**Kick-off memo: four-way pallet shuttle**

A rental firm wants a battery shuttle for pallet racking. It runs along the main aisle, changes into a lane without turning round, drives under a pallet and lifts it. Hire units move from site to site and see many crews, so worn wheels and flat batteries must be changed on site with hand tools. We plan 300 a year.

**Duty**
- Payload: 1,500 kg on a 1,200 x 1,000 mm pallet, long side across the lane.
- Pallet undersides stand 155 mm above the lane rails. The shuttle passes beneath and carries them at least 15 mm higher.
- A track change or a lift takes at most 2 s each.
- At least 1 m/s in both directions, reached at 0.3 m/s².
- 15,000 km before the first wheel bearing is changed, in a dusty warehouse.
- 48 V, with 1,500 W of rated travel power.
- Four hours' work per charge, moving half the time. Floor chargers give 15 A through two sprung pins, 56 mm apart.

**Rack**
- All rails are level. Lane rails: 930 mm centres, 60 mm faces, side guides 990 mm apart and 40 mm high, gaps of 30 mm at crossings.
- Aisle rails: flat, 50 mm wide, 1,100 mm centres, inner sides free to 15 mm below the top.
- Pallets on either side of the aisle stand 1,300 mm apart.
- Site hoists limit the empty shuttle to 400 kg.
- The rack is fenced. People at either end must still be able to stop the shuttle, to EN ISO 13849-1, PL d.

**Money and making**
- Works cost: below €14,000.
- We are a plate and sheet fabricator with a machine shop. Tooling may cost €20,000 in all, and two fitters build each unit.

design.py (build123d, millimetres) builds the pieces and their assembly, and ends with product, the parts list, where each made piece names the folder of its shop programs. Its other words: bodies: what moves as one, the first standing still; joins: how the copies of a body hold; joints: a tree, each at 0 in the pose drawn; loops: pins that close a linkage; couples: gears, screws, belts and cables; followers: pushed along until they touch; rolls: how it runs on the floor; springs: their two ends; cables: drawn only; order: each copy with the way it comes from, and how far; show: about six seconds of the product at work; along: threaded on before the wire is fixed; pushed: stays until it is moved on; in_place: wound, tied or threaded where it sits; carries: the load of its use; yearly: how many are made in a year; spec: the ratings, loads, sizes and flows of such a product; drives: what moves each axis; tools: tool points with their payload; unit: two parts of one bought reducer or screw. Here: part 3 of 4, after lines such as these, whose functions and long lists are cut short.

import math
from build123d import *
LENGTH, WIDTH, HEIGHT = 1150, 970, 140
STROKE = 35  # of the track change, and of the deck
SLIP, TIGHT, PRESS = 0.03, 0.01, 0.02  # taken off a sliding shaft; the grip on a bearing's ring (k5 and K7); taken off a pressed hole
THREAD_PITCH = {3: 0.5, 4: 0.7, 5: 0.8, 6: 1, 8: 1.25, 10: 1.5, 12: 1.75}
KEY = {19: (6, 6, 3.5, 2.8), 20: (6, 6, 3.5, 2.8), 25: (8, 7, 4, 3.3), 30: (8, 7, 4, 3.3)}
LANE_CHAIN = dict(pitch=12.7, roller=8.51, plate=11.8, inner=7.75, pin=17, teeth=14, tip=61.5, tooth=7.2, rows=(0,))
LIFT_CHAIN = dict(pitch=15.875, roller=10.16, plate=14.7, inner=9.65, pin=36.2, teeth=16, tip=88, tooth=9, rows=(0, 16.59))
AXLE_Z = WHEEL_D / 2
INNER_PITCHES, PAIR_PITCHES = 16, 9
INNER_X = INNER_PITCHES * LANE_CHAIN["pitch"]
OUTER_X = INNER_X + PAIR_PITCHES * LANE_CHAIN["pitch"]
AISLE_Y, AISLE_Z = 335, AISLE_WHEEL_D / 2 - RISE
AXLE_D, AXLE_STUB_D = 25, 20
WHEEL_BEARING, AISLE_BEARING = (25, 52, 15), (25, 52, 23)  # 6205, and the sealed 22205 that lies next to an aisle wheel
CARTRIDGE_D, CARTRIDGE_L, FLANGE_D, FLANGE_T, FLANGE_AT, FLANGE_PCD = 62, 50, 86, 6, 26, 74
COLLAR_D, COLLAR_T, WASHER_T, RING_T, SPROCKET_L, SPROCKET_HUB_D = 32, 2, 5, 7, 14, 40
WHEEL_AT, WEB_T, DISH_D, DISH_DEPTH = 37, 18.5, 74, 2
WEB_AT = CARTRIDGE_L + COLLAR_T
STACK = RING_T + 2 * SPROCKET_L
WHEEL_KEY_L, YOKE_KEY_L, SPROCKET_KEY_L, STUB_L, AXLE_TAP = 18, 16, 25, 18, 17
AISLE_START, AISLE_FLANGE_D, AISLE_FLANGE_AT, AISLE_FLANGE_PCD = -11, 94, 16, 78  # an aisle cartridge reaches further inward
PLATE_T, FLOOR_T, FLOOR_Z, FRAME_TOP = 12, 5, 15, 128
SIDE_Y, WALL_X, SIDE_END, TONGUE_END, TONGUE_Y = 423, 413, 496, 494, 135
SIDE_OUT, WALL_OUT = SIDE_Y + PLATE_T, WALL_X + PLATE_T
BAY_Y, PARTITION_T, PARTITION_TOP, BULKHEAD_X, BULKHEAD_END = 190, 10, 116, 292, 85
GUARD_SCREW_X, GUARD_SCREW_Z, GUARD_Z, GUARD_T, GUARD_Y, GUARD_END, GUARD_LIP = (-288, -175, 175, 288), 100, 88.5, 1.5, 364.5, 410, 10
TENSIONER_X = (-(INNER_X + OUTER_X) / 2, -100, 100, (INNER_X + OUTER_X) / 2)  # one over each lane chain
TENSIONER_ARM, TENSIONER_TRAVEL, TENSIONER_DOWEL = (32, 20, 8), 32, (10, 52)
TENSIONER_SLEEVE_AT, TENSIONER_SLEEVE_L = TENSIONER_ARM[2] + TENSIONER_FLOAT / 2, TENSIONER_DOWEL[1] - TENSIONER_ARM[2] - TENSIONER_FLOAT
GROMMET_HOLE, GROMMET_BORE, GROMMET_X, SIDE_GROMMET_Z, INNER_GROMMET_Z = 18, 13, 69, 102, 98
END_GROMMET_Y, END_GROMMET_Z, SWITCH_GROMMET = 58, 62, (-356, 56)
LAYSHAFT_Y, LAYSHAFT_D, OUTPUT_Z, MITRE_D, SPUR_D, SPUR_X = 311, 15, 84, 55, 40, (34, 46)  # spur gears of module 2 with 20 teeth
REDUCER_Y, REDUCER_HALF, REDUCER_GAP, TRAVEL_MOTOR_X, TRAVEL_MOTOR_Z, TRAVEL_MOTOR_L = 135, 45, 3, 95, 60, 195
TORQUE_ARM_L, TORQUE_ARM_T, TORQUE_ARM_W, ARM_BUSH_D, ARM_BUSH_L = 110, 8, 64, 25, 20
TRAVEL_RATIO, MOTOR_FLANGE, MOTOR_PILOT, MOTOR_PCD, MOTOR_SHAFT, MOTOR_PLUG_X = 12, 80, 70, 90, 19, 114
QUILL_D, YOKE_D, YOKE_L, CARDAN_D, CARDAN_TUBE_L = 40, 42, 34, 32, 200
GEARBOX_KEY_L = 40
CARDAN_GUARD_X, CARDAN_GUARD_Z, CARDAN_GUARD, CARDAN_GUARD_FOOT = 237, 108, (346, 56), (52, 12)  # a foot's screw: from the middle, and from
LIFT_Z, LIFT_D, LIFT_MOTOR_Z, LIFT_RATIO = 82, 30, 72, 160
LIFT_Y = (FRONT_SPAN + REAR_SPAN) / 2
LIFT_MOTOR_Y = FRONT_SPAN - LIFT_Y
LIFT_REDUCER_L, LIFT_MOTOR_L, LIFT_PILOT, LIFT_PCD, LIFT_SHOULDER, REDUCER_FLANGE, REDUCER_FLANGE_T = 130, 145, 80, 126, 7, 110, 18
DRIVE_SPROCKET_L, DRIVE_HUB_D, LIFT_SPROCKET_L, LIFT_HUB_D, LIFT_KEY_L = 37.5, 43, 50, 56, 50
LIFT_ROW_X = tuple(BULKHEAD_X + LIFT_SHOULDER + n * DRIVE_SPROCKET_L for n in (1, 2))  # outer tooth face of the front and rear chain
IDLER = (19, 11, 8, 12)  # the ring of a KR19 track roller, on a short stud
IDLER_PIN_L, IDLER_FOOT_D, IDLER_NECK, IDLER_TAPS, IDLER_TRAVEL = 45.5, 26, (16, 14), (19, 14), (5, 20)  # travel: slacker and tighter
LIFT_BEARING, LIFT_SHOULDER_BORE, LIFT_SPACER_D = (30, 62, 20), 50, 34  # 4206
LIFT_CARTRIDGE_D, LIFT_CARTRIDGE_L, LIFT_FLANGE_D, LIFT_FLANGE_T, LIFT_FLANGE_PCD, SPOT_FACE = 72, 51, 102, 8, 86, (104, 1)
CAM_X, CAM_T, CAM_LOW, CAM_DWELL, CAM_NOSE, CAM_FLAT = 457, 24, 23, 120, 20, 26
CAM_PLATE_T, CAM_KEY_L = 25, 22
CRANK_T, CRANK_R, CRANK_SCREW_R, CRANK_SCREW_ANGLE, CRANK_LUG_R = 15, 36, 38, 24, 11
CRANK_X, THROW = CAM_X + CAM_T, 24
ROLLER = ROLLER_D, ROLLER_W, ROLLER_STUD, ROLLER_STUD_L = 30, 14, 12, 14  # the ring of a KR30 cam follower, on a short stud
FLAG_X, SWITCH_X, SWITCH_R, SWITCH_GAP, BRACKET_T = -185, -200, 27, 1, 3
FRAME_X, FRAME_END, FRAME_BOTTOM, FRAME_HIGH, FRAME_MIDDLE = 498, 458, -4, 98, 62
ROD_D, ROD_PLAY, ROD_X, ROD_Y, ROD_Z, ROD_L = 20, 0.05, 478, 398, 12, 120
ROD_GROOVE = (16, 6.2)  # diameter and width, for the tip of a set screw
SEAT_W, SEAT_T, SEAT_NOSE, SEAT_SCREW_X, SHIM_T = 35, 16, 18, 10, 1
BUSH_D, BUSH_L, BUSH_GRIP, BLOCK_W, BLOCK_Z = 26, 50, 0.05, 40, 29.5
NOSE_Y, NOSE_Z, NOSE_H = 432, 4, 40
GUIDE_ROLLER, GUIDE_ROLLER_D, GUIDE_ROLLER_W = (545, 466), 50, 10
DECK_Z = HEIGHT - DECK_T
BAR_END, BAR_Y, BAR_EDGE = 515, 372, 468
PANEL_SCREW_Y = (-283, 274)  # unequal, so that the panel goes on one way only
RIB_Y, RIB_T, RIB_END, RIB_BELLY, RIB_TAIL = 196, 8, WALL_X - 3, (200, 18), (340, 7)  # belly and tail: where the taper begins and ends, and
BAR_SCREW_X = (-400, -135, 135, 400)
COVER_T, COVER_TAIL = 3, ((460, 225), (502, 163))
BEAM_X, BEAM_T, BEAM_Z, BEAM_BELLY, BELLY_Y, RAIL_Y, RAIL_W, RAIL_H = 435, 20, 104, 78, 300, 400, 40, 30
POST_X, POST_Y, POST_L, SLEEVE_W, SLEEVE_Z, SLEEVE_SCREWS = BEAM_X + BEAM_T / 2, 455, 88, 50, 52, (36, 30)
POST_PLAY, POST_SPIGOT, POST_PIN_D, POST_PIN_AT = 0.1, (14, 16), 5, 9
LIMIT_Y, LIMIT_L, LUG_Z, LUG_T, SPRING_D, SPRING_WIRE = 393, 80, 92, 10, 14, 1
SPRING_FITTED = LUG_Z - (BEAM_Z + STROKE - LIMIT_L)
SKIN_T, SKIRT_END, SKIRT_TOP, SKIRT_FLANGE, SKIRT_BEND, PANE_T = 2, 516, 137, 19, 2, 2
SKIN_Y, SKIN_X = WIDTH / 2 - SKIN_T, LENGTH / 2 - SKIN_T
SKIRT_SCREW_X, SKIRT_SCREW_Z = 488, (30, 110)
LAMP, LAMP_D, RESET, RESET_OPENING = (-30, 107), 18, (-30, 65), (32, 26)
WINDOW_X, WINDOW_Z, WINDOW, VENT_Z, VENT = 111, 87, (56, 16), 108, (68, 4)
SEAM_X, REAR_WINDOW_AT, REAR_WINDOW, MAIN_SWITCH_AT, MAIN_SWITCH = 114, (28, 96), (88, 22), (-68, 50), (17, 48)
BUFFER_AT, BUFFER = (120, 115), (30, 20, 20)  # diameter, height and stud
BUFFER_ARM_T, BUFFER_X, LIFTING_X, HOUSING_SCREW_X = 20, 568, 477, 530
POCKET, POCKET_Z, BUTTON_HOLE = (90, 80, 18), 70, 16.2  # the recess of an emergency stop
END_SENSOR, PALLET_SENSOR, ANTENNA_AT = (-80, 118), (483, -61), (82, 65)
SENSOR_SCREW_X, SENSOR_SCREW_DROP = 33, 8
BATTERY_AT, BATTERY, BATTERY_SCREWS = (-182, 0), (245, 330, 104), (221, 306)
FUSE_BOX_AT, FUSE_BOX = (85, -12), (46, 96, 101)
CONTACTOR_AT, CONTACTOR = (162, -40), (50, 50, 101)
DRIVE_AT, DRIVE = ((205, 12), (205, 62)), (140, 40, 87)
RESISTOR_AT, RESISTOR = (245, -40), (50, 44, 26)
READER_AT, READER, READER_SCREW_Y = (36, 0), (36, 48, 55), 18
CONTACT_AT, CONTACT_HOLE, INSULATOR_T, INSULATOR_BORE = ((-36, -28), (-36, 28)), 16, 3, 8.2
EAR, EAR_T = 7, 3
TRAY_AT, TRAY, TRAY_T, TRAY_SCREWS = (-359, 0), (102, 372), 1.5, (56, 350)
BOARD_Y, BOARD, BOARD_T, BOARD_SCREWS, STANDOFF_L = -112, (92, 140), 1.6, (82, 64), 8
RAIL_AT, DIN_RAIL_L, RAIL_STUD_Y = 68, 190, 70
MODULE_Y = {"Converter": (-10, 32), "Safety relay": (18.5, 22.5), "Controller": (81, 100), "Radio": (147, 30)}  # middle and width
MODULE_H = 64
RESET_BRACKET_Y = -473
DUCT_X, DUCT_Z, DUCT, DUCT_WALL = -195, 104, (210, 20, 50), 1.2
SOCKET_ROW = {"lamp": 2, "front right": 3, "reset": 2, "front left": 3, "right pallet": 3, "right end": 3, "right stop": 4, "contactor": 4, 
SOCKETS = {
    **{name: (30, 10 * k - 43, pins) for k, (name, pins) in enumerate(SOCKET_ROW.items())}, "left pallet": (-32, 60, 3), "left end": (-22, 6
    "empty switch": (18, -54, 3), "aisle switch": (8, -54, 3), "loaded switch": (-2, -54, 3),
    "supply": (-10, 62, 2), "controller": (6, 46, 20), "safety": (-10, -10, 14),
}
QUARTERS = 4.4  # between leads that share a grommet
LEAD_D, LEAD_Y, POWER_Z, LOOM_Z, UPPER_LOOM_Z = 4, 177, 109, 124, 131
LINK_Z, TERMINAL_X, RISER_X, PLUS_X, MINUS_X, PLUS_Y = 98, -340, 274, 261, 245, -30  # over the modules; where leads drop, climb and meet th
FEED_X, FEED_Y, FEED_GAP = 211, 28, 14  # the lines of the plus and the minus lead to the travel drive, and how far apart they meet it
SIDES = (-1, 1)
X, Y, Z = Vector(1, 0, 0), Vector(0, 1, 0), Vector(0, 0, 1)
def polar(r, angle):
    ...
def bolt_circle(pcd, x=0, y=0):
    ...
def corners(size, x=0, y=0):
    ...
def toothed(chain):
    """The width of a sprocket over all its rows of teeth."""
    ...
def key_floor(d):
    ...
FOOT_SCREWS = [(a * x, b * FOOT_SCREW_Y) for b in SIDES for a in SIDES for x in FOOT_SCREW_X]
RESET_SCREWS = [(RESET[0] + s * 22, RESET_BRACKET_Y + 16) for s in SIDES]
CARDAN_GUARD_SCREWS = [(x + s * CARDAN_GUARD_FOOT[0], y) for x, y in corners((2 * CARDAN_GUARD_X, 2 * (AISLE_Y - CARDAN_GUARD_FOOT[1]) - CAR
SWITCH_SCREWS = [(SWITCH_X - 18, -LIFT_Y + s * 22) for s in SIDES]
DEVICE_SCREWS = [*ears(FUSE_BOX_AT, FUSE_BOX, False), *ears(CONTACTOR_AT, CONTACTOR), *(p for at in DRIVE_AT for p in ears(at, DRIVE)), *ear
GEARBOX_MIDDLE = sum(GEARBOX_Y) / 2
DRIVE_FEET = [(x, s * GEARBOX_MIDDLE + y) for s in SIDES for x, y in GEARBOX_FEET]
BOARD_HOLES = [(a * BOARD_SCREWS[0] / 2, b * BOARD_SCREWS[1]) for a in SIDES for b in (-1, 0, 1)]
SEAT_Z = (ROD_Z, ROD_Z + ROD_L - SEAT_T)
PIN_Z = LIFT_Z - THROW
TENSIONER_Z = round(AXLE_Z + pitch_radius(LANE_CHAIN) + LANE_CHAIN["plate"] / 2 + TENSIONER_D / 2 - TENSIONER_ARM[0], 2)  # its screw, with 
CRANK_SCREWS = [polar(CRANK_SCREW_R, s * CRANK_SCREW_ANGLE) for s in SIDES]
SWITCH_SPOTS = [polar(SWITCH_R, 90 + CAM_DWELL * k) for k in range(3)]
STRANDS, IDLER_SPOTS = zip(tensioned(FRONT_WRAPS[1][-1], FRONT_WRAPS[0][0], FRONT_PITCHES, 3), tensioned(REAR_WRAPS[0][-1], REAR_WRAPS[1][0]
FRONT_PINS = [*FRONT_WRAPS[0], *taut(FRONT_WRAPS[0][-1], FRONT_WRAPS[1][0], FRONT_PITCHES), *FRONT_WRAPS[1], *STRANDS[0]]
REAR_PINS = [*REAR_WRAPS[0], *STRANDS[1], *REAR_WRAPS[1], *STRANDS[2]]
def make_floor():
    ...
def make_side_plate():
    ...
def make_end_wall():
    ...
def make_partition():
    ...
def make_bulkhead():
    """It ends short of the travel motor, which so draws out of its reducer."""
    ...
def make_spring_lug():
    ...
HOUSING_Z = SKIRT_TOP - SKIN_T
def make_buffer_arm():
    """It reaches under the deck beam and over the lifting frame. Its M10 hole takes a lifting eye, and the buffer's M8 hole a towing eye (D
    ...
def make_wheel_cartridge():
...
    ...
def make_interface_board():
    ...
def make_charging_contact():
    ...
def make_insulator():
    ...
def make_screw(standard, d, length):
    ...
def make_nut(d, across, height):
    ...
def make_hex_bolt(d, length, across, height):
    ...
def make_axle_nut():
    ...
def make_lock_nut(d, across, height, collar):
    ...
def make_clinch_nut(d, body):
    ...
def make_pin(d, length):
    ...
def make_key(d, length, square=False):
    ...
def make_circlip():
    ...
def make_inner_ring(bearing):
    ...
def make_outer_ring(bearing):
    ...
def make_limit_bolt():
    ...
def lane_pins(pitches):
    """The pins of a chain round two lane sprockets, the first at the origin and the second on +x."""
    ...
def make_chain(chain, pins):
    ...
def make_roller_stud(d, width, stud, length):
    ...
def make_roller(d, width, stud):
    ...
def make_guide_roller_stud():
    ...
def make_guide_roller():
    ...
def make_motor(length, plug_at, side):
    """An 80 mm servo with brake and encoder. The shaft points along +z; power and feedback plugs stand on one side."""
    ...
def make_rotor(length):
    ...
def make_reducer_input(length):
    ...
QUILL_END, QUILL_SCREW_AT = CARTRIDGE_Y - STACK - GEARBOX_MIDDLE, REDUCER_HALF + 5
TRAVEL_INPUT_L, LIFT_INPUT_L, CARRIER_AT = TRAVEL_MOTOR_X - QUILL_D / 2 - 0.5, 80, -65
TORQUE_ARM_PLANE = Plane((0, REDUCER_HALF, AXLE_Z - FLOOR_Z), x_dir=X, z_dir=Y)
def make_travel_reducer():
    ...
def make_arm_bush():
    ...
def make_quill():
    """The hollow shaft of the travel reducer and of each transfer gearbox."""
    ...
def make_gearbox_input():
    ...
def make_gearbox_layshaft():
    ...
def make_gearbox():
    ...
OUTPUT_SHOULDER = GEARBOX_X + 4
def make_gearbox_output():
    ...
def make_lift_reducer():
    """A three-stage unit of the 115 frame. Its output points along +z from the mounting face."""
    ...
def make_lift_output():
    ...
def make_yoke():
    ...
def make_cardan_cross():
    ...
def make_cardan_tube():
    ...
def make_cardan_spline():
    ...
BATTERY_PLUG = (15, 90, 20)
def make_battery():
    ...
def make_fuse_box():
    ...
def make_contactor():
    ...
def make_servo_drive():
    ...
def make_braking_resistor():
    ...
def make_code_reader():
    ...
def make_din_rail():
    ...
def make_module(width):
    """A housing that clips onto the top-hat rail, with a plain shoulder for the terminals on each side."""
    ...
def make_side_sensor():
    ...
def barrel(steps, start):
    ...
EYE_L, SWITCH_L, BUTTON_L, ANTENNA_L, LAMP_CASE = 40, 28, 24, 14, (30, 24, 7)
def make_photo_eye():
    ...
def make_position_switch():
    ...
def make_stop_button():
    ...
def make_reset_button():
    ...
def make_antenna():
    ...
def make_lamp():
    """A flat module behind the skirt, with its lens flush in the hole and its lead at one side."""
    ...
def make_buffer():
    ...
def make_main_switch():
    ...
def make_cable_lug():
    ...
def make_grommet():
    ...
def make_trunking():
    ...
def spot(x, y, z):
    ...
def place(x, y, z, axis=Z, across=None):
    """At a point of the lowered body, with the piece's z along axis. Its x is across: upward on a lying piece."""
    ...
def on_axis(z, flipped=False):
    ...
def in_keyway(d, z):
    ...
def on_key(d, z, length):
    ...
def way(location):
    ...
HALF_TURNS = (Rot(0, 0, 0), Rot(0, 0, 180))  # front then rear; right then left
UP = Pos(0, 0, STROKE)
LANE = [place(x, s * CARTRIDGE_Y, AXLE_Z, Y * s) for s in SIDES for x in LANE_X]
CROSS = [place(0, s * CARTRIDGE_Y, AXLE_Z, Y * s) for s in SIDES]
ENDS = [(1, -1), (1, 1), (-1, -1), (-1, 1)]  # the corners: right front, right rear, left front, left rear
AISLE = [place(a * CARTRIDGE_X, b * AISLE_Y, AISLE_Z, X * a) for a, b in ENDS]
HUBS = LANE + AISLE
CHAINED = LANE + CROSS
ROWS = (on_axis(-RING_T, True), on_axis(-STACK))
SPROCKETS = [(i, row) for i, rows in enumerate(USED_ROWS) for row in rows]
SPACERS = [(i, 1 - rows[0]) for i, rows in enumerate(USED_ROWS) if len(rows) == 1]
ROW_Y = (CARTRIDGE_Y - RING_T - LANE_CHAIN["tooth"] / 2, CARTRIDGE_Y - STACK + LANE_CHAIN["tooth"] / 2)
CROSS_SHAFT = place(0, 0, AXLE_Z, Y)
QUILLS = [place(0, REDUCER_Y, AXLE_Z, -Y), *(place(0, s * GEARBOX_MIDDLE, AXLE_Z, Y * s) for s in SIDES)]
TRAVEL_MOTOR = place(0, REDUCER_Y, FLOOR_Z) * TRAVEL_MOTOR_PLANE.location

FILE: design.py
TORQUE_ARM = place(0, REDUCER_Y, FLOOR_Z) * TORQUE_ARM_PLANE.location
GEARBOX_TURNS = HALF_TURNS[::-1]  # the front gearbox is the rear one, turned round
TENSIONERS = [place(x, s * SIDE_Y, TENSIONER_Z, -Y * s) for s in SIDES for x in TENSIONER_X]
IDLER_PINS = [place(WALL_X, y, z, -X) for y, z, _ in IDLER_SPOTS]
IDLER_ROLLERS = [at * on_axis(IDLER_PIN_L + DRIVE_SPROCKET_L * (k == 0)) for k, at in enumerate(IDLER_PINS)]
INNER_JOINTS = [spot(a * (OUTPUT_SHOULDER + YOKE_L), b * AISLE_Y, OUTPUT_Z) for a, b in ENDS]
OUTER_JOINTS = [spot(a * (CARTRIDGE_X + STUB_AT - YOKE_L), b * AISLE_Y, AISLE_Z) for a, b in ENDS]
CARDAN_WAYS = [(q - p).normalized() for p, q in zip(INNER_JOINTS, OUTER_JOINTS)]
JOINTS = [(p, d * s, X * a * s) for (a, _), d, *pair in zip(ENDS, CARDAN_WAYS, INNER_JOINTS, OUTER_JOINTS) for p, s in zip(pair, (1, -1))]
YOKES = [Plane(p, x_dir=hub, z_dir=Z).location for p, _, hub in JOINTS]
FORKS = [Plane(p, x_dir=d, z_dir=d.cross(Y)).location for p, d, _ in JOINTS]
LIFT_OUTPUT = place(BULKHEAD_X, LIFT_MOTOR_Y, LIFT_MOTOR_Z, X)
LIFT_MOTOR = LIFT_OUTPUT * on_axis(-LIFT_REDUCER_L)
LIFT_SHAFTS = [place(0, s * LIFT_Y, LIFT_Z, X) for s in SIDES]
LIFT_ENDS = [place(0, b * LIFT_Y, LIFT_Z, X * a) for a, b in ENDS]
LIFT_CARTRIDGES = [end * on_axis(LIFT_FACE - LIFT_CARTRIDGE_L) for end in LIFT_ENDS]
LOBE = Vector(0, *polar(1, 90 - CAM_DWELL / 2))
CRANKS = [place(a * CRANK_X, b * LIFT_Y, LIFT_Z, X * a, LOBE) for a, b in ENDS]
CRANK_ROLLERS = [place(a * (CRANK_X + CRANK_T), b * LIFT_Y, PIN_Z, X * a) for a, b in ENDS]
DECK_ROLLERS = [UP * place(a * (BEAM_X + BEAM_T), b * LIFT_Y, DECK_ROLLER_Z, X * a) for a, b in ENDS]
GUIDE_ROLLERS = [place(a * GUIDE_ROLLER[0], b * GUIDE_ROLLER[1], NOSE_Z, -Z) for a, b in ENDS]
SEATS = [place(a * ROD_X, b * ROD_Y, z, Z, X * b) for a, b in ENDS for z in SEAT_Z]
SLEEVES = [place(a * POST_X, b * POST_Y, SLEEVE_Z, Z, X * b) for a, b in ENDS]
BLOCKS = [place(a * ROD_X, b * ROD_Y, BLOCK_Z) for a, b in ENDS]
SKIRTS = [turn * place(0, -SKIN_Y, 0, -Y, X) for turn in HALF_TURNS]
SIDE_PLATES = [turn * place(0, -SIDE_Y, 0, -Y, X) for turn in HALF_TURNS]
SIDE_SENSORS = [*(SIDE_PLATES[0] * Pos(s * WINDOW_X, WINDOW_Z, PLATE_T) for s in SIDES), SIDE_PLATES[1] * Pos(*REAR_WINDOW_AT, PLATE_T)]
EYES = [turn * at for turn in HALF_TURNS for at in (place(LENGTH / 2, *END_SENSOR, X), place(*PALLET_SENSOR, SKIRT_TOP))]
ANTENNAS = [turn * place(LENGTH / 2, *ANTENNA_AT, X) for turn in HALF_TURNS]
BUFFERS = [place(a * BUFFER_X, b * BUFFER_AT[0], BUFFER_AT[1], X * a) for a, b in ENDS]
SKIRT_SCREWS = [place(a * SKIRT_SCREW_X, b * WIDTH / 2, z, Y * b) for a, b in ENDS for z in SKIRT_SCREW_Z]
GUARD_SCREWS = [place(x, s * SIDE_OUT, GUARD_SCREW_Z, Y * s) for s in SIDES for x in GUARD_SCREW_X]
SWITCHES = [place(SWITCH_X, y - LIFT_Y, LIFT_Z + z, X) for y, z in SWITCH_SPOTS]
STOP_X = LENGTH / 2 - POCKET[2]
STOPS = [turn * place(STOP_X, 0, POCKET_Z, X, Y) for turn in HALF_TURNS]
RESET_AT = place(RESET[0], RESET_BRACKET_Y, RESET[1], -Y, X)
LAMP_AT = SKIRTS[0] * Pos(*LAMP, SKIN_T)
TRAY_PLACE = place(*TRAY_AT, FLOOR_Z)
BOARD_PLACE = TRAY_PLACE * Pos(0, BOARD_Y, STANDOFF_L)
CONTACTS = [place(x, y, FLOOR_Z - FLOOR_T - INSULATOR_T, Z, -Y) for x, y in CONTACT_AT]
CONTACT_STACK, THIN_NUT_T, M8_WASHER_T, M10_WASHER_T = FLOOR_T + 2 * INSULATOR_T, 4, 1.6, 2
SEAT_SCREWS = [seat * Pos(s * SEAT_SCREW_X, SIDE_OUT - ROD_Y, SEAT_T / 2) * Rot(-90, 0, 0) for seat in SEATS for s in SIDES]
SHIMS = [seat * Pos(0, SIDE_Y - ROD_Y, SEAT_T / 2) * Rot(90, 0, 180 * (k % 2 == 0)) for k, seat in enumerate(SEATS)]
GROMMETS = {  # by the plate that holds them
    **{f"Side plate-{k + 1}": [place(a * GROMMET_X, b * SIDE_Y, SIDE_GROMMET_Z, Y * b) for a in SIDES] for k, b in enumerate(SIDES)},
    **{f"Partition-{k + 1}": [place(x, b * (BAY_Y + PARTITION_T), z, -Y * b) for x, z in (*((a * GROMMET_X, INNER_GROMMET_Z) for a in SIDES), *[SWITCH_GROMMET] * (b < 0))] for k, b in enumerate(SIDES)},
    **{plate: [place(x, -END_GROMMET_Y, END_GROMMET_Z, -X * math.copysign(1, x))] for plate, x in (("End wall-1", WALL_OUT), ("End wall-2", -WALL_OUT), ("Bulkhead-1", BULKHEAD_X + PLATE_T))},
}
GROMMET_PLACES = [at for places in GROMMETS.values() for at in places]


if __name__ == "__main__":
    def copies(piece, places):
        return [at * piece for at in places]

    def screws(standard, d, length, places):
        return copies(make_screw(standard, d, length), places)

    def lift_chain(pins, row):
        return place(row - toothed(LIFT_CHAIN) / 2, 0, 0, X, Y) * make_chain(LIFT_CHAIN, pins)

    end_washer, wheel_washers = make_end_washer(), [hub * on_axis(WEB_AT + WEB_T) for hub in HUBS]
    inner_washers = [*(axle * on_axis(-STACK, True) for axle in LANE), *(end * on_axis(-RING_T) for end in CROSS)]
    wheel_bearings = [*(hub * on_axis(z) for hub in LANE for z in (0, CARTRIDGE_L - WHEEL_BEARING[2])), *(hub * on_axis(AISLE_START) for hub in AISLE)]
    aisle_bearings = [hub * on_axis(CARTRIDGE_L - AISLE_BEARING[2]) for hub in AISLE]
    lift_bearings = [at * on_axis(z) for at in LIFT_CARTRIDGES for z in (0, LIFT_CARTRIDGE_L - LIFT_BEARING[2])]
    drive_sprockets = [LIFT_OUTPUT * on_axis(row - BULKHEAD_X, True) for row in LIFT_ROW_X]
    lift_sprockets = [shaft * on_axis(row, True) for shaft, row in zip(LIFT_SHAFTS, LIFT_ROW_X)]
    on_floor = lambda spots, t=0: [place(x, y, FLOOR_Z + t) for x, y in spots]
    under_floor = lambda spots, t=0: [place(x, y, FLOOR_Z - FLOOR_T - t, -Z) for x, y in spots]
    teeth, washer, thin_nut = toothed(LIFT_CHAIN), sleeve(16, 8.4, M8_WASHER_T, 0), make_nut(8, 13, THIN_NUT_T)

    assembly = Compound(children=[
        place(0, 0, FLOOR_Z - FLOOR_T) * make_floor(),  # Floor-1
        *copies(make_side_plate(), SIDE_PLATES),  # Side plate
        *copies(make_end_wall(), [turn * place(WALL_X, 0, 0, X, Y) for turn in HALF_TURNS]),  # End wall
        *copies(make_partition(), [place(0, y, 0, -Y, X) for y in (-BAY_Y, BAY_Y + PARTITION_T)]),  # Partition
        place(BULKHEAD_X, 0, 0, X, Y) * make_bulkhead(),  # Bulkhead-1
        *copies(make_spring_lug(), [place(a * POST_X, b * LIMIT_Y, LUG_Z, Z, X * a) for a, b in ENDS]),  # Spring lug
        *copies(make_buffer_arm(), [place(0, b * BUFFER_AT[0], 0, -Y * a, X * a) for a, b in ENDS]),  # Buffer arm

        *copies(make_wheel_cartridge(), LANE),  # Wheel cartridge
        *screws("ISO7380", 6, 16, [hub * Pos(x, y, FLANGE_AT + FLANGE_T) for hub in LANE for x, y in bolt_circle(FLANGE_PCD)]),  # Cartridge screw
        *copies(make_aisle_cartridge(), AISLE),  # Aisle cartridge
        *screws("ISO10642", 6, 16, [hub * Pos(x, y, AISLE_FLANGE_AT + FLANGE_T) for hub in AISLE for x, y in bolt_circle(AISLE_FLANGE_PCD)]),  # Aisle cartridge screw
        *copies(make_outer_ring(WHEEL_BEARING), wheel_bearings),  # Wheel bearing outer
        *copies(make_inner_ring(WHEEL_BEARING), wheel_bearings),  # Wheel bearing inner
        *copies(make_outer_ring(AISLE_BEARING), aisle_bearings),  # Aisle bearing outer
        *copies(make_inner_ring(AISLE_BEARING), aisle_bearings),  # Aisle bearing inner
        *copies(make_bearing_spacer(), [hub * on_axis(WHEEL_BEARING[2]) for hub in LANE]),  # Bearing spacer
        *copies(make_aisle_spacer(), [hub * on_axis(AISLE_START + WHEEL_BEARING[2]) for hub in AISLE]),  # Aisle spacer
        *copies(make_lane_axle(), LANE),  # Lane axle
        *copies(make_aisle_axle(), AISLE),  # Aisle axle
        *copies(make_axle_nut(), [hub * on_axis(AISLE_START, True) for hub in AISLE]),  # Axle nut
        *copies(make_wheel_hub(), [hub * on_axis(WHEEL_AT) for hub in LANE]),  # Wheel hub
        *copies(make_tyre(), [hub * on_axis(WHEEL_AT) for hub in LANE]),  # Tyre
        *copies(make_aisle_hub(), [hub * on_axis(AISLE_WHEEL_AT) for hub in AISLE]),  # Aisle hub

        *copies(make_aisle_tyre(), [hub * on_axis(AISLE_WHEEL_AT) for hub in AISLE]),  # Aisle tyre
        *copies(make_key(AXLE_D, WHEEL_KEY_L), [hub * in_keyway(AXLE_D, WHEEL_KEY_AT + WHEEL_KEY_L / 2) for hub in HUBS]),  # Wheel key
        *copies(end_washer, wheel_washers[:4]),  # Black end washer
        *screws("ISO10642", 8, 20, [at * on_axis(WASHER_T) for at in wheel_washers[:4]]),  # Black end screw
        *copies(end_washer, wheel_washers[4:] + inner_washers),  # End washer
        *screws("ISO10642", 8, 20, [at * on_axis(WASHER_T) for at in wheel_washers[4:] + inner_washers]),  # End screw
        *copies(make_axle_ring(), [hub * on_axis(-RING_T) for hub in LANE]),  # Axle ring
        *copies(make_key(AXLE_D, SPROCKET_KEY_L), [*(axle * in_keyway(AXLE_D, SPROCKET_KEY_AT - SPROCKET_KEY_L / 2) for axle in LANE), *(CROSS_SHAFT * in_keyway(AXLE_D, s * (CROSS_SPROCKET_KEY + SPROCKET_KEY_L / 2)) for s in SIDES)]),  # Sprocket key
        *copies(make_lane_sprocket(), [CHAINED[i] * ROWS[row] for i, row in SPROCKETS]),  # Lane sprocket
        *copies(make_sprocket_spacer(), [CHAINED[i] * ROWS[row] for i, row in SPACERS]),  # Sprocket spacer
        *copies(make_chain(LANE_CHAIN, lane_pins(INNER_PITCHES)), [place(x, s * ROW_Y[row], AXLE_Z, -Y, X) for s in SIDES for x, row in ((-INNER_X, 0), (0, 1))]),  # Long lane chain
        *copies(make_chain(LANE_CHAIN, lane_pins(PAIR_PITCHES)), [place(x, s * ROW_Y[row], AXLE_Z, -Y, X) for s in SIDES for x, row in ((-OUTER_X, 1), (INNER_X, 0))]),  # Short lane chain
        *copies(make_tensioner_arm(), TENSIONERS),  # Tensioner arm
        *copies(make_tensioner_dowel(), [at * Pos(TENSIONER_ARM[0], 0) * on_axis(TENSIONER_DOWEL[1], True) for at in TENSIONERS]),  # Tensioner dowel
        *copies(make_tensioner_sleeve(), [at * Pos(TENSIONER_ARM[0], 0, TENSIONER_SLEEVE_AT) for at in TENSIONERS]),  # Tensioner sleeve
        *copies(washer, [at * on_axis(-PLATE_T, True) for at in TENSIONERS]),  # Tensioner washer
        *screws("ISO4762", 8, 25, [at * on_axis(-PLATE_T - M8_WASHER_T, True) for at in TENSIONERS]),  # Tensioner screw
        *copies(make_chain_guard(), [turn * place(0, 0, GUARD_Z) for turn in reversed(HALF_TURNS)]),  # Chain guard
        *copies(make_clinch_nut(4, 7.9), [at * on_axis(-PLATE_T - GUARD_T, True) for at in GUARD_SCREWS]),  # Guard nut
        *screws("ISO7380", 4, 16, GUARD_SCREWS),  # Guard screw

        CROSS_SHAFT * make_cross_shaft(),  # Cross shaft-1
        *copies(make_key(AXLE_D, GEARBOX_KEY_L), [CROSS_SHAFT * in_keyway(AXLE_D, y) for y in CROSS_KEYS]),  # Gearbox key
        place(0, REDUCER_Y, FLOOR_Z) * make_travel_reducer(),  # Travel reducer-1
        QUILLS[0] * make_quill(),  # Travel reducer output-1
        TRAVEL_MOTOR * make_reducer_input(TRAVEL_INPUT_L),  # Travel reducer input-1
        TORQUE_ARM * make_torque_arm(),  # Torque arm-1
        *screws("ISO10642", 6, 16, [TORQUE_ARM * Pos(x, y, TORQUE_ARM_T) for x, y in bolt_circle(TORQUE_ARM_W)]),  # Torque arm screw
        TORQUE_ARM * Pos(TORQUE_ARM_L, 0, TORQUE_ARM_T) * make_arm_bush(),  # Arm bush-1
        TORQUE_ARM * Pos(TORQUE_ARM_L, 0, TORQUE_ARM_T + ARM_BUSH_L) * make_screw("ISO4762", 8, 30),  # Arm bolt-1
        TRAVEL_MOTOR * make_motor(TRAVEL_MOTOR_L, MOTOR_PLUG_X - TRAVEL_MOTOR_X, -1),  # Travel motor-1
        TRAVEL_MOTOR * make_rotor(TRAVEL_MOTOR_L),  # Travel rotor-1
        *screws("ISO4762", 6, 20, [motor * Pos(x, y, -10) * Rot(180, 0, 0) for motor in (TRAVEL_MOTOR, LIFT_MOTOR) for x, y in bolt_circle(MOTOR_PCD)]),  # Motor screw
        *copies(make_gearbox(), [turn * place(0, GEARBOX_MIDDLE, FLOOR_Z) for turn in GEARBOX_TURNS]),  # Gearbox
        *copies(make_gearbox_input(), QUILLS[1:]),  # Gearbox input
        *copies(make_gearbox_layshaft(), [turn * place(0, LAYSHAFT_Y, AXLE_Z, X) for turn in GEARBOX_TURNS]),  # Gearbox layshaft
        *screws("ISO4026", 6, 6, [at * Pos(0, (SLIP - AXLE_D) / 2 - 6, QUILL_SCREW_AT) * Rot(90, 0, 0) for at in QUILLS]),  # Quill screw
        *copies(make_gearbox_output(), [turn * place(0, AISLE_Y, OUTPUT_Z, X) for turn in GEARBOX_TURNS]),  # Gearbox output
        *screws("ISO7380", 8, 16, under_floor(DRIVE_FEET)),  # Gearbox screw
        *copies(make_yoke(), YOKES),  # Cardan yoke
        *copies(make_cardan_cross(), FORKS),  # Cardan cross
        *copies(make_cardan_tube(), FORKS[0::2]),  # Cardan tube
        *copies(make_cardan_spline(), FORKS[1::2]),  # Cardan spline
        *copies(make_key(AXLE_STUB_D, YOKE_KEY_L), [axle * in_keyway(AXLE_STUB_D, STUB_KEY_AT - YOKE_KEY_L / 2) for axle in AISLE]),  # Yoke key
        *screws("ISO4026", 6, 8, [yoke * Pos(STUB_L / 2 - YOKE_L, 0, key_floor(AXLE_STUB_D) + KEY[AXLE_STUB_D][1] + 8) for yoke in YOKES]),  # Yoke screw
        *copies(make_cardan_guard(), [place(a * CARDAN_GUARD_X, b * AISLE_Y, CARDAN_GUARD_Z, Z, X * b) for a, b in ENDS]),  # Cardan guard

        LIFT_OUTPUT * make_lift_reducer(),  # Lift reducer-1
        LIFT_OUTPUT * make_lift_output(),  # Lift reducer output-1
        LIFT_MOTOR * make_reducer_input(LIFT_INPUT_L),  # Lift reducer input-1
        LIFT_MOTOR * make_motor(LIFT_MOTOR_L, BULKHEAD_X - LIFT_REDUCER_L - MOTOR_PLUG_X, -1),  # Lift motor-1
        LIFT_MOTOR * make_rotor(LIFT_MOTOR_L),  # Lift rotor-1
        *screws("ISO4762", 8, 30, [LIFT_OUTPUT * Pos(x, y) * on_axis(-REDUCER_FLANGE_T, True) for x, y in bolt_circle(LIFT_PCD)]),  # Reducer screw
        *copies(make_drive_sprocket(), drive_sprockets),  # Drive sprocket
        *copies(make_lift_sprocket(), lift_sprockets),  # Lift sprocket
        *screws("ISO4026", 6, 6, [at * Pos(0, (LIFT_D - SLIP) / 2 + 6, (teeth + DRIVE_SPROCKET_L) / 2) * Rot(-90, 0, 0) for at in drive_sprockets]),  # Drive sprocket screw
        *screws("ISO4026", 6, 10, [at * on_key(LIFT_D, (teeth + LIFT_SPROCKET_L) / 2, 10) for at in lift_sprockets]),  # Sprocket screw
        *copies(make_key(LIFT_D, LIFT_KEY_L), [at * in_keyway(LIFT_D, LIFT_SPROCKET_L / 2) for at in lift_sprockets]),  # Lift key
        lift_chain(FRONT_PINS, LIFT_ROW_X[0]),  # Front lift chain-1
        lift_chain(REAR_PINS, LIFT_ROW_X[1]),  # Rear lift chain-1
        IDLER_PINS[0] * make_long_tensioner_pin(),  # Long tensioner pin-1
        *copies(make_tensioner_pin(), IDLER_PINS[1:]),  # Tensioner pin
        *copies(make_roller_stud(*IDLER), IDLER_ROLLERS),  # Idler stud
        *copies(make_roller(*IDLER[:3]), IDLER_ROLLERS),  # Idler
        *copies(sleeve(20, 10.5, M10_WASHER_T, 0), [at * on_axis(-PLATE_T, True) for at in IDLER_PINS]),  # Idler washer
        *copies(make_hex_bolt(10, 30, 16, 6.4), [at * on_axis(-PLATE_T - M10_WASHER_T, True) for at in IDLER_PINS]),  # Idler bolt
        *copies(make_lift_shaft(), LIFT_SHAFTS),  # Lift shaft
        *copies(make_lift_cartridge(), LIFT_CARTRIDGES),  # Lift cartridge
        *screws("ISO10642", 6, 16, [at * Pos(x, y, LIFT_CARTRIDGE_L) for at in LIFT_CARTRIDGES for x, y in bolt_circle(LIFT_FLANGE_PCD)]),  # Lift cartridge screw
        *copies(make_outer_ring(LIFT_BEARING), lift_bearings),  # Lift bearing outer
        *copies(make_inner_ring(LIFT_BEARING), lift_bearings),  # Lift bearing inner
        *copies(make_lift_spacer(), [at * on_axis(LIFT_BEARING[2]) for at in LIFT_CARTRIDGES]),  # Lift spacer
        *copies(make_circlip(), [end * on_axis(CIRCLIP_X) for end in LIFT_ENDS]),  # Lift circlip
        *copies(make_cam_spacer(), [end * on_axis(LIFT_FACE) for end in LIFT_ENDS]),  # Cam spacer
        *copies(make_key(LIFT_D, CAM_KEY_L, square=True), [end * in_keyway(LIFT_D, CAM_X + CAM_T / 2) for end in LIFT_ENDS]),  # Cam key
        *copies(make_cam(), [place(CAM_X if a > 0 else -CRANK_X, b * LIFT_Y, LIFT_Z, X) for a, b in ENDS]),  # Cam
        *copies(make_crank(), CRANKS),  # Crank
        *copies(make_pin(8, 24), [crank * Pos(CRANK_SCREW_R, 0, -12) for crank in CRANKS]),  # Crank dowel
        *screws("ISO4762", 8, 25, [crank * Pos(x, y, CRANK_T - CRANK_RECESS) for crank in CRANKS for x, y in CRANK_SCREWS]),  # Crank screw
        *screws("ISO7380", 8, 25, [crank * on_axis(CRANK_T - CENTRE_RECESS[1]) for crank in CRANKS]),  # Centre screw
        *copies(make_roller_stud(*ROLLER), CRANK_ROLLERS + DECK_ROLLERS),  # Roller stud
        *copies(make_roller(*ROLLER[:3]), CRANK_ROLLERS + DECK_ROLLERS),  # Roller
        place(FLAG_X, -LIFT_Y, LIFT_Z + LIFT_D / 2 - FLAG_DEPTH) * make_pin(FLAG_D, FLAG_L),  # Flag pin-1
        place(SWITCH_X - BRACKET_T, -LIFT_Y, LIFT_Z, X, Y) * make_switch_bracket(),  # Switch bracket-1
        *copies(make_position_switch(), SWITCHES),  # Position switch
        *copies(thin_nut, [*(at * on_axis(-BRACKET_T, True) for at in SWITCHES), *SWITCHES]),  # Switch nut

        *copies(make_frame_plate(), [turn * place(FRAME_X, 0, 0, X, Y) for turn in HALF_TURNS]),  # Frame plate
        *copies(make_guide_block(), BLOCKS),  # Guide block
        *copies(make_nose(), [place(a * GUIDE_ROLLER[0], b * GUIDE_ROLLER[1], NOSE_Z + NOSE_H / 2, Z * a * b, X * a) for a, b in ENDS]),  # Nose
        *copies(make_bush(), BLOCKS + SLEEVES),  # Bush
        *copies(make_guide_rod(), SEATS[0::2]),  # Guide rod
        *copies(make_rod_seat(), SEATS),  # Rod seat
        *screws("ISO4026", 6, 8, [seat * Pos(0, -ROD_GROOVE[0] / 2 - 8, SEAT_T / 2) * Rot(90, 0, 0) for seat in SEATS]),  # Rod screw
        *copies(make_seat_shim(), SHIMS),  # Seat shim
        *copies(washer, SEAT_SCREWS),  # Seat washer
        *screws("ISO4762", 8, 25, [at * on_axis(M8_WASHER_T) for at in SEAT_SCREWS]),  # Seat screw
        *copies(make_guide_roller_stud(), GUIDE_ROLLERS),  # Guide roller stud
        *copies(make_guide_roller(), GUIDE_ROLLERS),  # Guide roller

        *copies(make_deck_sleeve(), SLEEVES),  # Deck sleeve
        *screws("ISO4762", 6, 40, [at * Pos(x, BLOCK_W / 2 - SLEEVE_RECESS, z) * Rot(-90, 0, 0) for at in SLEEVES for x, z in corners(SLEEVE_SCREWS, 0, BUSH_L / 2)]),  # Sleeve screw
        *copies(make_deck_beam(), [UP * place(x, 0, 0, X, Y) for x in (BEAM_X, -BEAM_X - BEAM_T)]),  # Deck beam
        *copies(make_deck_rail(), [UP * place(0, s * RAIL_Y, DECK_Z) for s in SIDES]),  # Deck rail
        *copies(make_corner_cover(), [UP * place(0, 0, DECK_Z + COVER_T / 2, Z * a * b, X * a) for a, b in ENDS]),  # Corner cover
        *copies(make_deck_post(), [UP * place(a * POST_X, b * POST_Y, BEAM_Z) for a, b in ENDS]),  # Deck post
        *copies(make_pin(POST_PIN_D, BEAM_T), [UP * place(a * BEAM_X, b * POST_Y, BEAM_Z + POST_PIN_AT, X * a) for a, b in ENDS]),  # Post pin
        *copies(make_limit_bolt(), [UP * place(a * POST_X, b * LIMIT_Y, BEAM_Z, -Z) for a, b in ENDS]),  # Limit bolt
        *copies(make_limit_spring(), [place(a * POST_X, b * LIMIT_Y, LUG_Z - SPRING_FITTED) for a, b in ENDS]),  # Limit spring
        *copies(make_bar_plate(), [UP * turn * place(0, 0, DECK_Z) for turn in reversed(HALF_TURNS)]),  # Bar plate
        *copies(make_fascia(), [UP * turn * place(0, -BAR_EDGE, 0, -Y, X) for turn in HALF_TURNS]),  # Fascia
        UP * place(0, 0, DECK_Z) * make_centre_panel(),  # Centre panel-1
        *copies(make_panel_rib(), [UP * place(0, s * RIB_Y, DECK_Z, -Y, X) for s in SIDES]),  # Panel rib
        *screws("ISO10642", 4, 12, [UP * place(x, y, HEIGHT) for x, y in (*((x, s * RAIL_Y) for s in SIDES for x in BAR_SCREW_X), *((s * POST_X, y) for s in SIDES for y in PANEL_SCREW_Y))]),  # Deck screw

        *copies(make_housing_wall(), [turn * place(SKIN_X, 0, 0, X, Y) for turn in HALF_TURNS]),  # Housing wall
        *copies(make_housing_top(), [turn * place(0, 0, HOUSING_Z) for turn in HALF_TURNS]),  # Housing top
        *copies(make_stop_pocket(), [at * on_axis(-SKIN_T) for at in STOPS]),  # Stop pocket
        *screws("ISO7380", 5, 12, [place(a * HOUSING_SCREW_X, b * BUFFER_AT[0], SKIRT_TOP) for a, b in ENDS]),  # Housing screw
        *copies(make_clinch_nut(5, 8.7), [at * on_axis(-2 * SKIN_T, True) for at in SKIRT_SCREWS]),  # Housing nut
        *copies(make_buffer(), BUFFERS),  # Buffer
        SKIRTS[0] * make_front_skirt(),  # Front skirt-1
        SKIRTS[1] * make_rear_left_skirt(),  # Rear left skirt-1
        SKIRTS[1] * make_rear_middle_skirt(),  # Rear middle skirt-1
        SKIRTS[1] * make_rear_right_skirt(),  # Rear right skirt-1
        *screws("ISO7380", 5, 8, SKIRT_SCREWS),  # Skirt screw
        *copies(make_clinch_nut(5, 8.7), under_floor(FOOT_SCREWS, SKIN_T)),  # Foot nut
        *screws("ISO7380", 5, 10, on_floor(FOOT_SCREWS)),  # Foot screw
        *copies(make_front_pane(), [SKIRTS[0] * Pos(s * WINDOW_X, WINDOW_Z, -PANE_T) for s in SIDES]),  # Front pane
        SKIRTS[1] * Pos(*REAR_WINDOW_AT, -PANE_T) * make_rear_pane(),  # Rear pane-1

        place(*BATTERY_AT, FLOOR_Z) * make_battery(),  # Battery-1
        *screws("ISO7380", 5, 8, on_floor(corners(BATTERY_SCREWS, *BATTERY_AT), EAR_T)),  # Battery screw
        place(*FUSE_BOX_AT, FLOOR_Z) * make_fuse_box(),  # Fuse box-1
        place(*CONTACTOR_AT, FLOOR_Z) * make_contactor(),  # Contactor-1
        place(*DRIVE_AT[0], FLOOR_Z) * make_servo_drive(),  # Lift drive-1
        place(*DRIVE_AT[1], FLOOR_Z) * make_servo_drive(),  # Travel drive-1
        place(*RESISTOR_AT, FLOOR_Z) * make_braking_resistor(),  # Braking resistor-1
        *screws("ISO7380", 5, 8, [*on_floor(DEVICE_SCREWS, EAR_T), *on_floor(SWITCH_SCREWS + RESET_SCREWS, BRACKET_T), *on_floor(corners(TRAY_SCREWS, *TRAY_AT), TRAY_T), *on_floor(CARDAN_GUARD_SCREWS, BRACKET_T)]),  # Mount screw
        place(*READER_AT, FLOOR_Z) * make_code_reader(),  # Code reader-1
        *screws("ISO7380", 4, 10, under_floor([(READER_AT[0], s * READER_SCREW_Y) for s in SIDES])),  # Reader screw
        *copies(make_insulator(), [at * side for at in CONTACTS for side in (on_axis(0), on_axis(CONTACT_STACK, True))]),  # Insulator
        *copies(make_charging_contact(), CONTACTS),  # Charging contact
        *copies(thin_nut, [at * on_axis(CONTACT_STACK) for at in CONTACTS]),  # Contact nut
        *copies(make_cable_lug(), [at * on_axis(CONTACT_STACK + THIN_NUT_T) for at in CONTACTS]),  # Cable lug
        *copies(make_lock_nut(8, 13, 6.8, 9.2), [at * on_axis(CONTACT_STACK + THIN_NUT_T + 1) for at in CONTACTS]),  # Lug nut
        *copies(make_grommet(), GROMMET_PLACES),  # Grommet
        *copies(make_trunking(), [place(DUCT_X, s * (BAY_Y - DUCT[1] / 2), DUCT_Z) for s in SIDES]),  # Trunking
        TRAY_PLACE * make_control_tray(),  # Control tray-1
        *copies(sleeve(4.2, 3, STANDOFF_L, 0), [TRAY_PLACE * Pos(x, y + BOARD_Y) for x, y in BOARD_HOLES]),  # Board standoff
        BOARD_PLACE * make_interface_board(),  # Interface board-1
        *screws("ISO7380", 3, 6, [BOARD_PLACE * Pos(x, y, BOARD_T) for x, y in BOARD_HOLES]),  # Board screw
        *copies(barrel([(4, 8)], 0), [TRAY_PLACE * Pos(0, RAIL_AT + s * RAIL_STUD_Y) for s in SIDES]),  # Rail stud
        TRAY_PLACE * Pos(0, RAIL_AT, TRAY_T) * make_din_rail(),  # DIN rail-1
        *copies(make_lock_nut(4, 7, 3.2, 5), [TRAY_PLACE * Pos(0, RAIL_AT + s * RAIL_STUD_Y, TRAY_T + 1) for s in SIDES]),  # Rail nut
        TRAY_PLACE * Pos(0, MODULE_Y["Converter"][0], TRAY_T) * make_module(MODULE_Y["Converter"][1]),  # Converter-1
        TRAY_PLACE * Pos(0, MODULE_Y["Safety relay"][0], TRAY_T) * make_module(MODULE_Y["Safety relay"][1]),  # Safety relay-1
        TRAY_PLACE * Pos(0, MODULE_Y["Controller"][0], TRAY_T) * make_module(MODULE_Y["Controller"][1]),  # Controller-1
        TRAY_PLACE * Pos(0, MODULE_Y["Radio"][0], TRAY_T) * make_module(MODULE_Y["Radio"][1]),  # Radio-1
        *copies(make_side_sensor(), SIDE_SENSORS),  # Side sensor
        *screws("ISO4762", 4, 12, [at * Pos(s * SENSOR_SCREW_X, -SENSOR_SCREW_DROP, 3) for at in SIDE_SENSORS for s in SIDES]),  # Sensor screw
        *copies(make_photo_eye(), EYES),  # Photo eye
        LAMP_AT * make_lamp(),  # Lamp-1
        *copies(make_antenna(), ANTENNAS),  # Antenna
        *copies(make_nut(12, 18, 6), [at * on_axis(-SKIN_T, True) for at in (*EYES, *ANTENNAS)]),  # Panel nut
        RESET_AT * on_axis(-BRACKET_T) * make_reset_bracket(),  # Reset bracket-1
        RESET_AT * make_reset_button(),  # Reset button-1
        *copies(make_stop_button(), STOPS),  # Stop button
        *copies(make_nut(16, 24, 8), [*(at * on_axis(-SKIN_T, True) for at in STOPS), RESET_AT * on_axis(-BRACKET_T, True)]),  # Button nut
        SKIRTS[1] * Pos(*MAIN_SWITCH_AT, SKIN_T) * make_main_switch(),  # Main switch-1
    ])


# ---------------------------------------------------------------- product

def of(piece, *numbers):
    return [f"{piece}-{n}" for n in numbers]


def share(piece, i, each=1):
    """The copies that belong to unit i, counted from 0."""
    return of(piece, *range(i * each + 1, (i + 1) * each + 1))


def shares(i, *pieces):
    return [copy for piece in pieces for copy in share(piece, i)]


def every(piece, count):
    return share(piece, 0, count)


def made(material, finish, *names, **more):
    return {name: {"folder": name.lower().replace(" ", "_"), "material": material, "finish": finish, **more} for name in names}


def bought(what, *names, **more):
    return {name: {"bought": what, **more} for name in names}


def thread(d, start, end, male=False, pitch=None):
    return {"male": male, "d": d, "pitch": pitch or THREAD_PITCH[d], "from": list(start), "to": list(end)}


def tapped(d, spots, depth, plane=Plane.XY):
    return [thread(d, plane.from_local_coords((x, y, 0)), plane.from_local_coords((x, y, depth))) for x, y in spots]


def shank(d, length, pitch=None):
    return [thread(d, (0, 0, 0), (0, 0, -length), True, pitch)]


def joined(how, firsts, seconds):
    return [[a, b, how] for a, b in zip(firsts, seconds, strict=True)]


def joint(name, on, at, axis, kind="hinge", **more):
    return {"name": name, "type": kind, "on": on, "moves": name, "at": list(at), "axis": list(axis), **more}


def put(copies, direction=None, travel=40):
    return {"put": copies} | ({"from": list(direction), "travel": travel} if direction else {})


def group(name, *steps):
    return {"group": name, "steps": list(steps)}


def cable(d, colour, *bends):
    """A cable on the fixed body through a row of corners, each rounded to a little over three diameters."""
    points = [spot(*q) for q in bends]
    ways = [(b - a).normalized() for a, b in zip(points, points[1:])]
    through = [(points[0], ways[0])]
    for p, a, b in zip(points[1:], ways, ways[1:]):
        back = 3.4 * d * math.tan(math.radians(a.get_angle(b)) / 2)
        through += [(p - a * back, a), (p + b * back, b)]
    return {"d": d, "finish": f"{colour} rubber", "through": [["chassis", list(p), list(w)] for p, w in (*through, (points[-1], ways[-1]))]}

def to_board(name, z):
    """The last two corners of a lead: over its socket, and down into it."""
    x, y = TRAY_AT[0] + SOCKETS[name][0], BOARD_Y + SOCKETS[name][1]
    return (x, y, z), (x, y, FLOOR_Z + STANDOFF_L + BOARD_T)


def layer(name):
    """The leads lie one on another in the front trunking. The lowest goes to the nearest socket."""
    return DUCT_Z + LEAD_D * (list(SOCKET_ROW).index(name) - 4)


def past_battery(name, x, side=-1):
    z = layer(name) if side < 0 else DUCT_Z
    return (x, side * LEAD_Y, z), (TRAY_AT[0] + SOCKETS[name][0], side * LEAD_Y, z), *to_board(name, z)


def from_devices(name, x, y, z=LOOM_Z):
    """Over the devices toward the battery, then forward and down to its layer."""
    return (x, y, z), (x, -95, z), (x, -145, layer(name)), *past_battery(name, x)


def from_end(a, device, rear, up, x=450):
    """From a device in the right (1) or left (-1) end housing, down behind the lifting frame and under the deck beam to one quarter of the grommet."""
    *start, (u, v, w) = [(a * u, a * v, w) for u, v, w in END_LEADS[device]]
    y, z = END_Y[rear], END_Z[up]
    return [*start, (u, v, w), (u, v, z), (a * x, y, z)]


def up_bulkhead(rear, up):
    """On through the bulkhead and up behind it. The upper leads stay on top."""
    x, y = RISER_X + up * QUARTERS, END_Y[rear]
    return (x, y, END_Z[up]), (x, y, LOOM_Z + up * QUARTERS)


def onto_board(name, rear, up):
    return (2 - WALL_X, END_Y[rear], END_Z[up]), *to_board(name, END_Z[up])


def across_bay(side, x, z, start=SIDE_OUT + 11):
    """Through the side plate, under the deck rail, over cardan guard and lift shaft, and through the partition."""
    over = CARDAN_GUARD_Z + BRACKET_T + LEAD_D / 2
    return [(x, side * y, height) for y, height in ((start, SIDE_GROMMET_Z), (RAIL_Y - RAIL_W / 2, SIDE_GROMMET_Z), (GUARD_Y, over), (LIFT_Y + 8, over), (BAY_Y + 32, z))]


def switch_lead(name, right, up):
    """Through one quarter of the grommet beside the board."""
    x, z = SWITCH_GROMMET[0] + QUARTERS / 2 * right, SWITCH_GROMMET[1] + QUARTERS / 2 * up
    return (x, -BAY_Y - 22, z), (x, 5 - BAY_Y, z), *to_board(name, z)


def arch(start, end, z):
    return (*start, MODULE_TOP), (*start, z), (*end, z), (*end, MODULE_TOP)


ORANGE, GREY, DECK_GREY, BLACK, ZINC, DARK, BRIGHT = "#e2491c paint", "#34373b paint", "#6d6a6a paint", "black paint", "zinc steel", "blackened steel", "steel"
CORNERS = ["right front", "right rear", "left front", "left rear"]
FRAMES, SHAFTS, OUTPUTS = ["right frame", "left frame"], ["front lift shaft", "rear lift shaft"], ["front output", "rear output"]
LAYSHAFTS, IDLERS = ["front layshaft", "rear layshaft"], ["front idler", "rear idler", "timing idler"]
WHEELS = [*(f"lane wheel {k + 1}" for k in range(8)), *(f"{corner} wheel" for corner in CORNERS)]
CHAIN_ROLLERS = [f"lane chain roller {k + 1}" for k in range(8)]
FOLLOWER, TRACK_ROLLER = "needle cam follower 30 x 14, short stud M12 x 1.5", "needle track roller 19 x 11, short stud M8"
CARDAN = "telescopic cardan shaft, 42 mm joints, 20 mm bores"
TRAVEL_SERVO, LIFT_SERVO = (f"servo motor 48 V {watts} W 3000 rpm with brake and encoder" for watts in (1500, 750))
TRAVEL_GEAR, LIFT_GEAR = f"shaft-mounted right-angle reducer {TRAVEL_RATIO}:1", f"planetary reducer {LIFT_RATIO}:1, 115 frame, 300 N m"
TRANSFER_GEAR = "shuttle transfer gearbox 1:1, mitre and spur stage, hollow input, two outputs"
QUILL_THREAD = [thread(6, (0, -QUILL_D / 2, QUILL_SCREW_AT), (0, -AXLE_D / 2, QUILL_SCREW_AT))]
MODULE_TOP, EYE_END, EYE_FOOT = FLOOR_Z + TRAY_T + MODULE_H, LENGTH / 2 - EYE_L, SKIRT_TOP - EYE_L
PLUG_X, FUSE_X, DRIVE_X = BATTERY_AT[0] + BATTERY[0] / 2 + BATTERY_PLUG[0], [FUSE_BOX_AT[0] + s * FUSE_BOX[0] / 2 for s in SIDES], DRIVE_AT[0][0] - DRIVE[0] / 2
FEED_END, FEED_YS = DRIVE_AT[1][0] + 30, [DRIVE_AT[1][1] + s * FEED_GAP / 2 for s in SIDES]
SWITCH_ENDS = [(SWITCH_X - SWITCH_L, y - LIFT_Y, LIFT_Z + z) for y, z in SWITCH_SPOTS]
END_Y, END_Z = ([middle + s * QUARTERS / 2 for s in SIDES] for middle in (-END_GROMMET_Y, END_GROMMET_Z))
LUG_END_Z, OVER_FRAME, BEHIND_FRAME = FLOOR_Z + INSULATOR_T + THIN_NUT_T + 3.6, FRAME_MIDDLE + STROKE + 11, FRAME_X - 18
END_LEADS = {  # in the right housing, as far as where they drop
    "pallet": [(*PALLET_SENSOR, EYE_FOOT)],
    "end": [(EYE_END, *END_SENSOR), (BEHIND_FRAME, *END_SENSOR)],
    "stop": [(STOP_X - 18, 0, POCKET_Z + 7), (STOP_X - 18, 0, OVER_FRAME), (BEHIND_FRAME, 0, OVER_FRAME)],
    "antenna": [(LENGTH / 2 - ANTENNA_L, *ANTENNA_AT), (EYE_END, *ANTENNA_AT), (EYE_END, ANTENNA_AT[0], OVER_FRAME), (BEHIND_FRAME, ANTENNA_AT[0], OVER_FRAME)],
}
FOOT_NUTS = {"Front skirt-1": every("Foot nut", 6), "Rear middle skirt-1": of("Foot nut", 7, 10), "Rear left skirt-1": of("Foot nut", 8, 9), "Rear right skirt-1": of("Foot nut", 11, 12)}
RADIO_Y = MODULE_Y["Radio"][0]
MOTOR_LEADS = ((DRIVE_AT[0], LIFT_MOTOR_Y + 50, LIFT_MOTOR_Z, 4.5), (DRIVE_AT[1], REDUCER_Y - 50, TRAVEL_MOTOR_Z, 5.5))


def on_row(i, row):
    return f"Lane sprocket-{SPROCKETS.index((i, row)) + 1}" if (i, row) in SPROCKETS else f"Sprocket spacer-{SPACERS.index((i, row)) + 1}"


def wheel_end(i):
    return shares(i, "Black end washer", "Black end screw") if i < 4 else shares(i - 4, "End washer", "End screw")


def chain_end(i):
    """What sits on the inner end of a lane axle, or on an end of the cross shaft."""
    return [*share("Sprocket key", i), on_row(i, 0), on_row(i, 1), *shares(i + 8, "End washer", "End screw")]


def own(i, lane, aisle, each=1):
    """The copies that wheel i has of a lane wheel's piece, or of an aisle wheel's."""
    return share(lane, i, each) if i < 8 else share(aisle, i - 8, each)


def axle(i):
    return own(i, "Lane axle", "Aisle axle")


def rings(i, ring):
    """The "inner" or "outer" rings of the two bearings of wheel i."""
    return share(f"Wheel bearing {ring}", i, 2) if i < 8 else [*share(f"Wheel bearing {ring}", i + 8), *share(f"Aisle bearing {ring}", i - 8)]


def wheel_body(i):
    inner_end = [*share("Axle ring", i), *chain_end(i)] if i < 8 else [*shares(i - 8, "Axle nut", "Yoke key"), *shares(2 * i - 15, "Cardan yoke", "Yoke screw")]
    return [*axle(i), *own(i, "Wheel hub", "Aisle hub"), *own(i, "Tyre", "Aisle tyre"), *own(i, "Bearing spacer", "Aisle spacer"), *share("Wheel key", i), *rings(i, "inner"), *wheel_end(i), *inner_end]


def frame_body(k):
    held = [copy for c in (2 * k, 2 * k + 1) for copy in (*shares(c, "Guide block", "Nose", "Bush", "Guide roller stud", "Aisle cartridge"), *share("Aisle cartridge screw", c, 4), *rings(c + 8, "outer"))]
    return [*share("Frame plate", k), *held]


def shaft_body(k):
    ends = [copy for c in (k, k + 2) for copy in (*shares(c, "Lift circlip", "Lift spacer", "Cam spacer", "Cam key", "Cam", "Crank", "Crank dowel", "Centre screw", "Roller stud"), *share("Crank screw", c, 2), *share("Lift bearing inner", c, 2))]
    return [*shares(k, "Lift shaft", "Lift sprocket", "Lift key", "Sprocket screw"), *ends, *(["Flag pin-1"] if k == 0 else [])]


def cartridge_steps(i):
    out, (inner, outer) = Vector(way(HUBS[i])), map(list, zip(rings(i, "outer"), rings(i, "inner")))
    steps = [put(own(i, "Wheel cartridge", "Aisle cartridge")), put(inner, -out, 20), put(own(i, "Bearing spacer", "Aisle spacer"), out, 50), put(outer, out, 30), put(axle(i), out, 100), put(share("Wheel key", i), Z, 20)]
    inner_end = [*share("Axle ring", i), *chain_end(i)] if i < 8 else shares(i - 8, "Axle nut", "Yoke key")
    steps += [put([copy], Z if "key" in copy else -out) for copy in inner_end]
    return [group(f"cartridge {i + 1}", *steps), put([f"@cartridge {i + 1}"], out, 80), put(own(i, "Cartridge screw", "Aisle cartridge screw", 4), out)]


def wheel_steps(i):
    out = way(HUBS[i])
    return [group(f"wheel {i + 1}", put(own(i, "Wheel hub", "Aisle hub")), {"put": own(i, "Tyre", "Aisle tyre"), "in_place": "poured"}), put([f"@wheel {i + 1}"], out, 50), *(put([copy], out) for copy in wheel_end(i))]


def lift_bearing(c, end):
    return shares(2 * c + end, "Lift bearing outer", "Lift bearing inner")


def lift_cartridge_steps(c):
    out = X * ENDS[c][0]
    return [put(share("Lift cartridge", c)), put(lift_bearing(c, 0), -out, 30), put(share("Lift spacer", c), out), put(lift_bearing(c, 1), out, 30)]


def lift_shaft_steps(k):
    """The shaft comes in with its left cartridge on it. The right one is pressed on last, so nothing has to line up with a far bearing."""
    left = [*shares(k, "Lift shaft", "Lift key"), *shares(k + 2, "Lift circlip", "Lift cartridge", "Lift spacer"), *lift_bearing(k + 2, 0), *lift_bearing(k + 2, 1)]
    return [group(f"lift cartridge {k + 3}", *lift_cartridge_steps(k + 2)),
            group(SHAFTS[k], put(share("Lift shaft", k)), put(share("Lift circlip", k + 2), -X, 130), put([f"@lift cartridge {k + 3}"], -X, 130)), put([f"@{SHAFTS[k]}"], -X, 1000), put(share("Lift key", k), Z),
            {"put": share("Lift sprocket", k), "path": [[0, 0, 150]], "aside": {copy: [-220, 0, 0] for copy in left}}, put(share("Sprocket screw", k), Z), put(share("Lift circlip", k), X, 130),
            group(f"lift cartridge {k + 1}", *lift_cartridge_steps(k)), put([f"@lift cartridge {k + 1}"], X, 130),
            *(put(share("Lift cartridge screw", c, 4), X * ENDS[c][0]) for c in (k, k + 2))]


def idler_steps(k, pin):
    return [group(IDLERS[k], put([pin]), put(shares(k, "Idler stud", "Idler"), -X)), put([f"@{IDLERS[k]}"], Z, 130), put(share("Idler washer", k), X), put(share("Idler bolt", k), X)]


def tensioner_steps(k):
    inward = Vector(way(TENSIONERS[k]))
    return [group(f"tensioner {k + 1}", put(share("Tensioner dowel", k)), put(share("Tensioner sleeve", k), -inward, 60), put(share("Tensioner arm", k), -inward, 20)), put([f"@tensioner {k + 1}"], Z, 100),
            put(share("Tensioner washer", k), -inward), put(share("Tensioner screw", k), -inward)]


def shaft_end_steps(c):
    out = X * ENDS[c][0]
    return [put(share("Cam spacer", c), out, 60), put(share("Cam key", c), Z), *(put([copy], out) for copy in shares(c, "Cam", "Crank dowel", "Crank")),
            put(share("Crank screw", c, 2) + share("Centre screw", c), out), put(shares(c, "Roller stud", "Roller"), out)]


def cardan_steps(c):
    parts = [*share("Cardan yoke", c, 2), *share("Cardan cross", c, 2), *shares(c, "Cardan tube", "Cardan spline")]
    return {"put": parts, "path": [list(X * 22 * ENDS[c][0]), [0, 0, 20], list(CARDAN_WAYS[c] * 470)]}
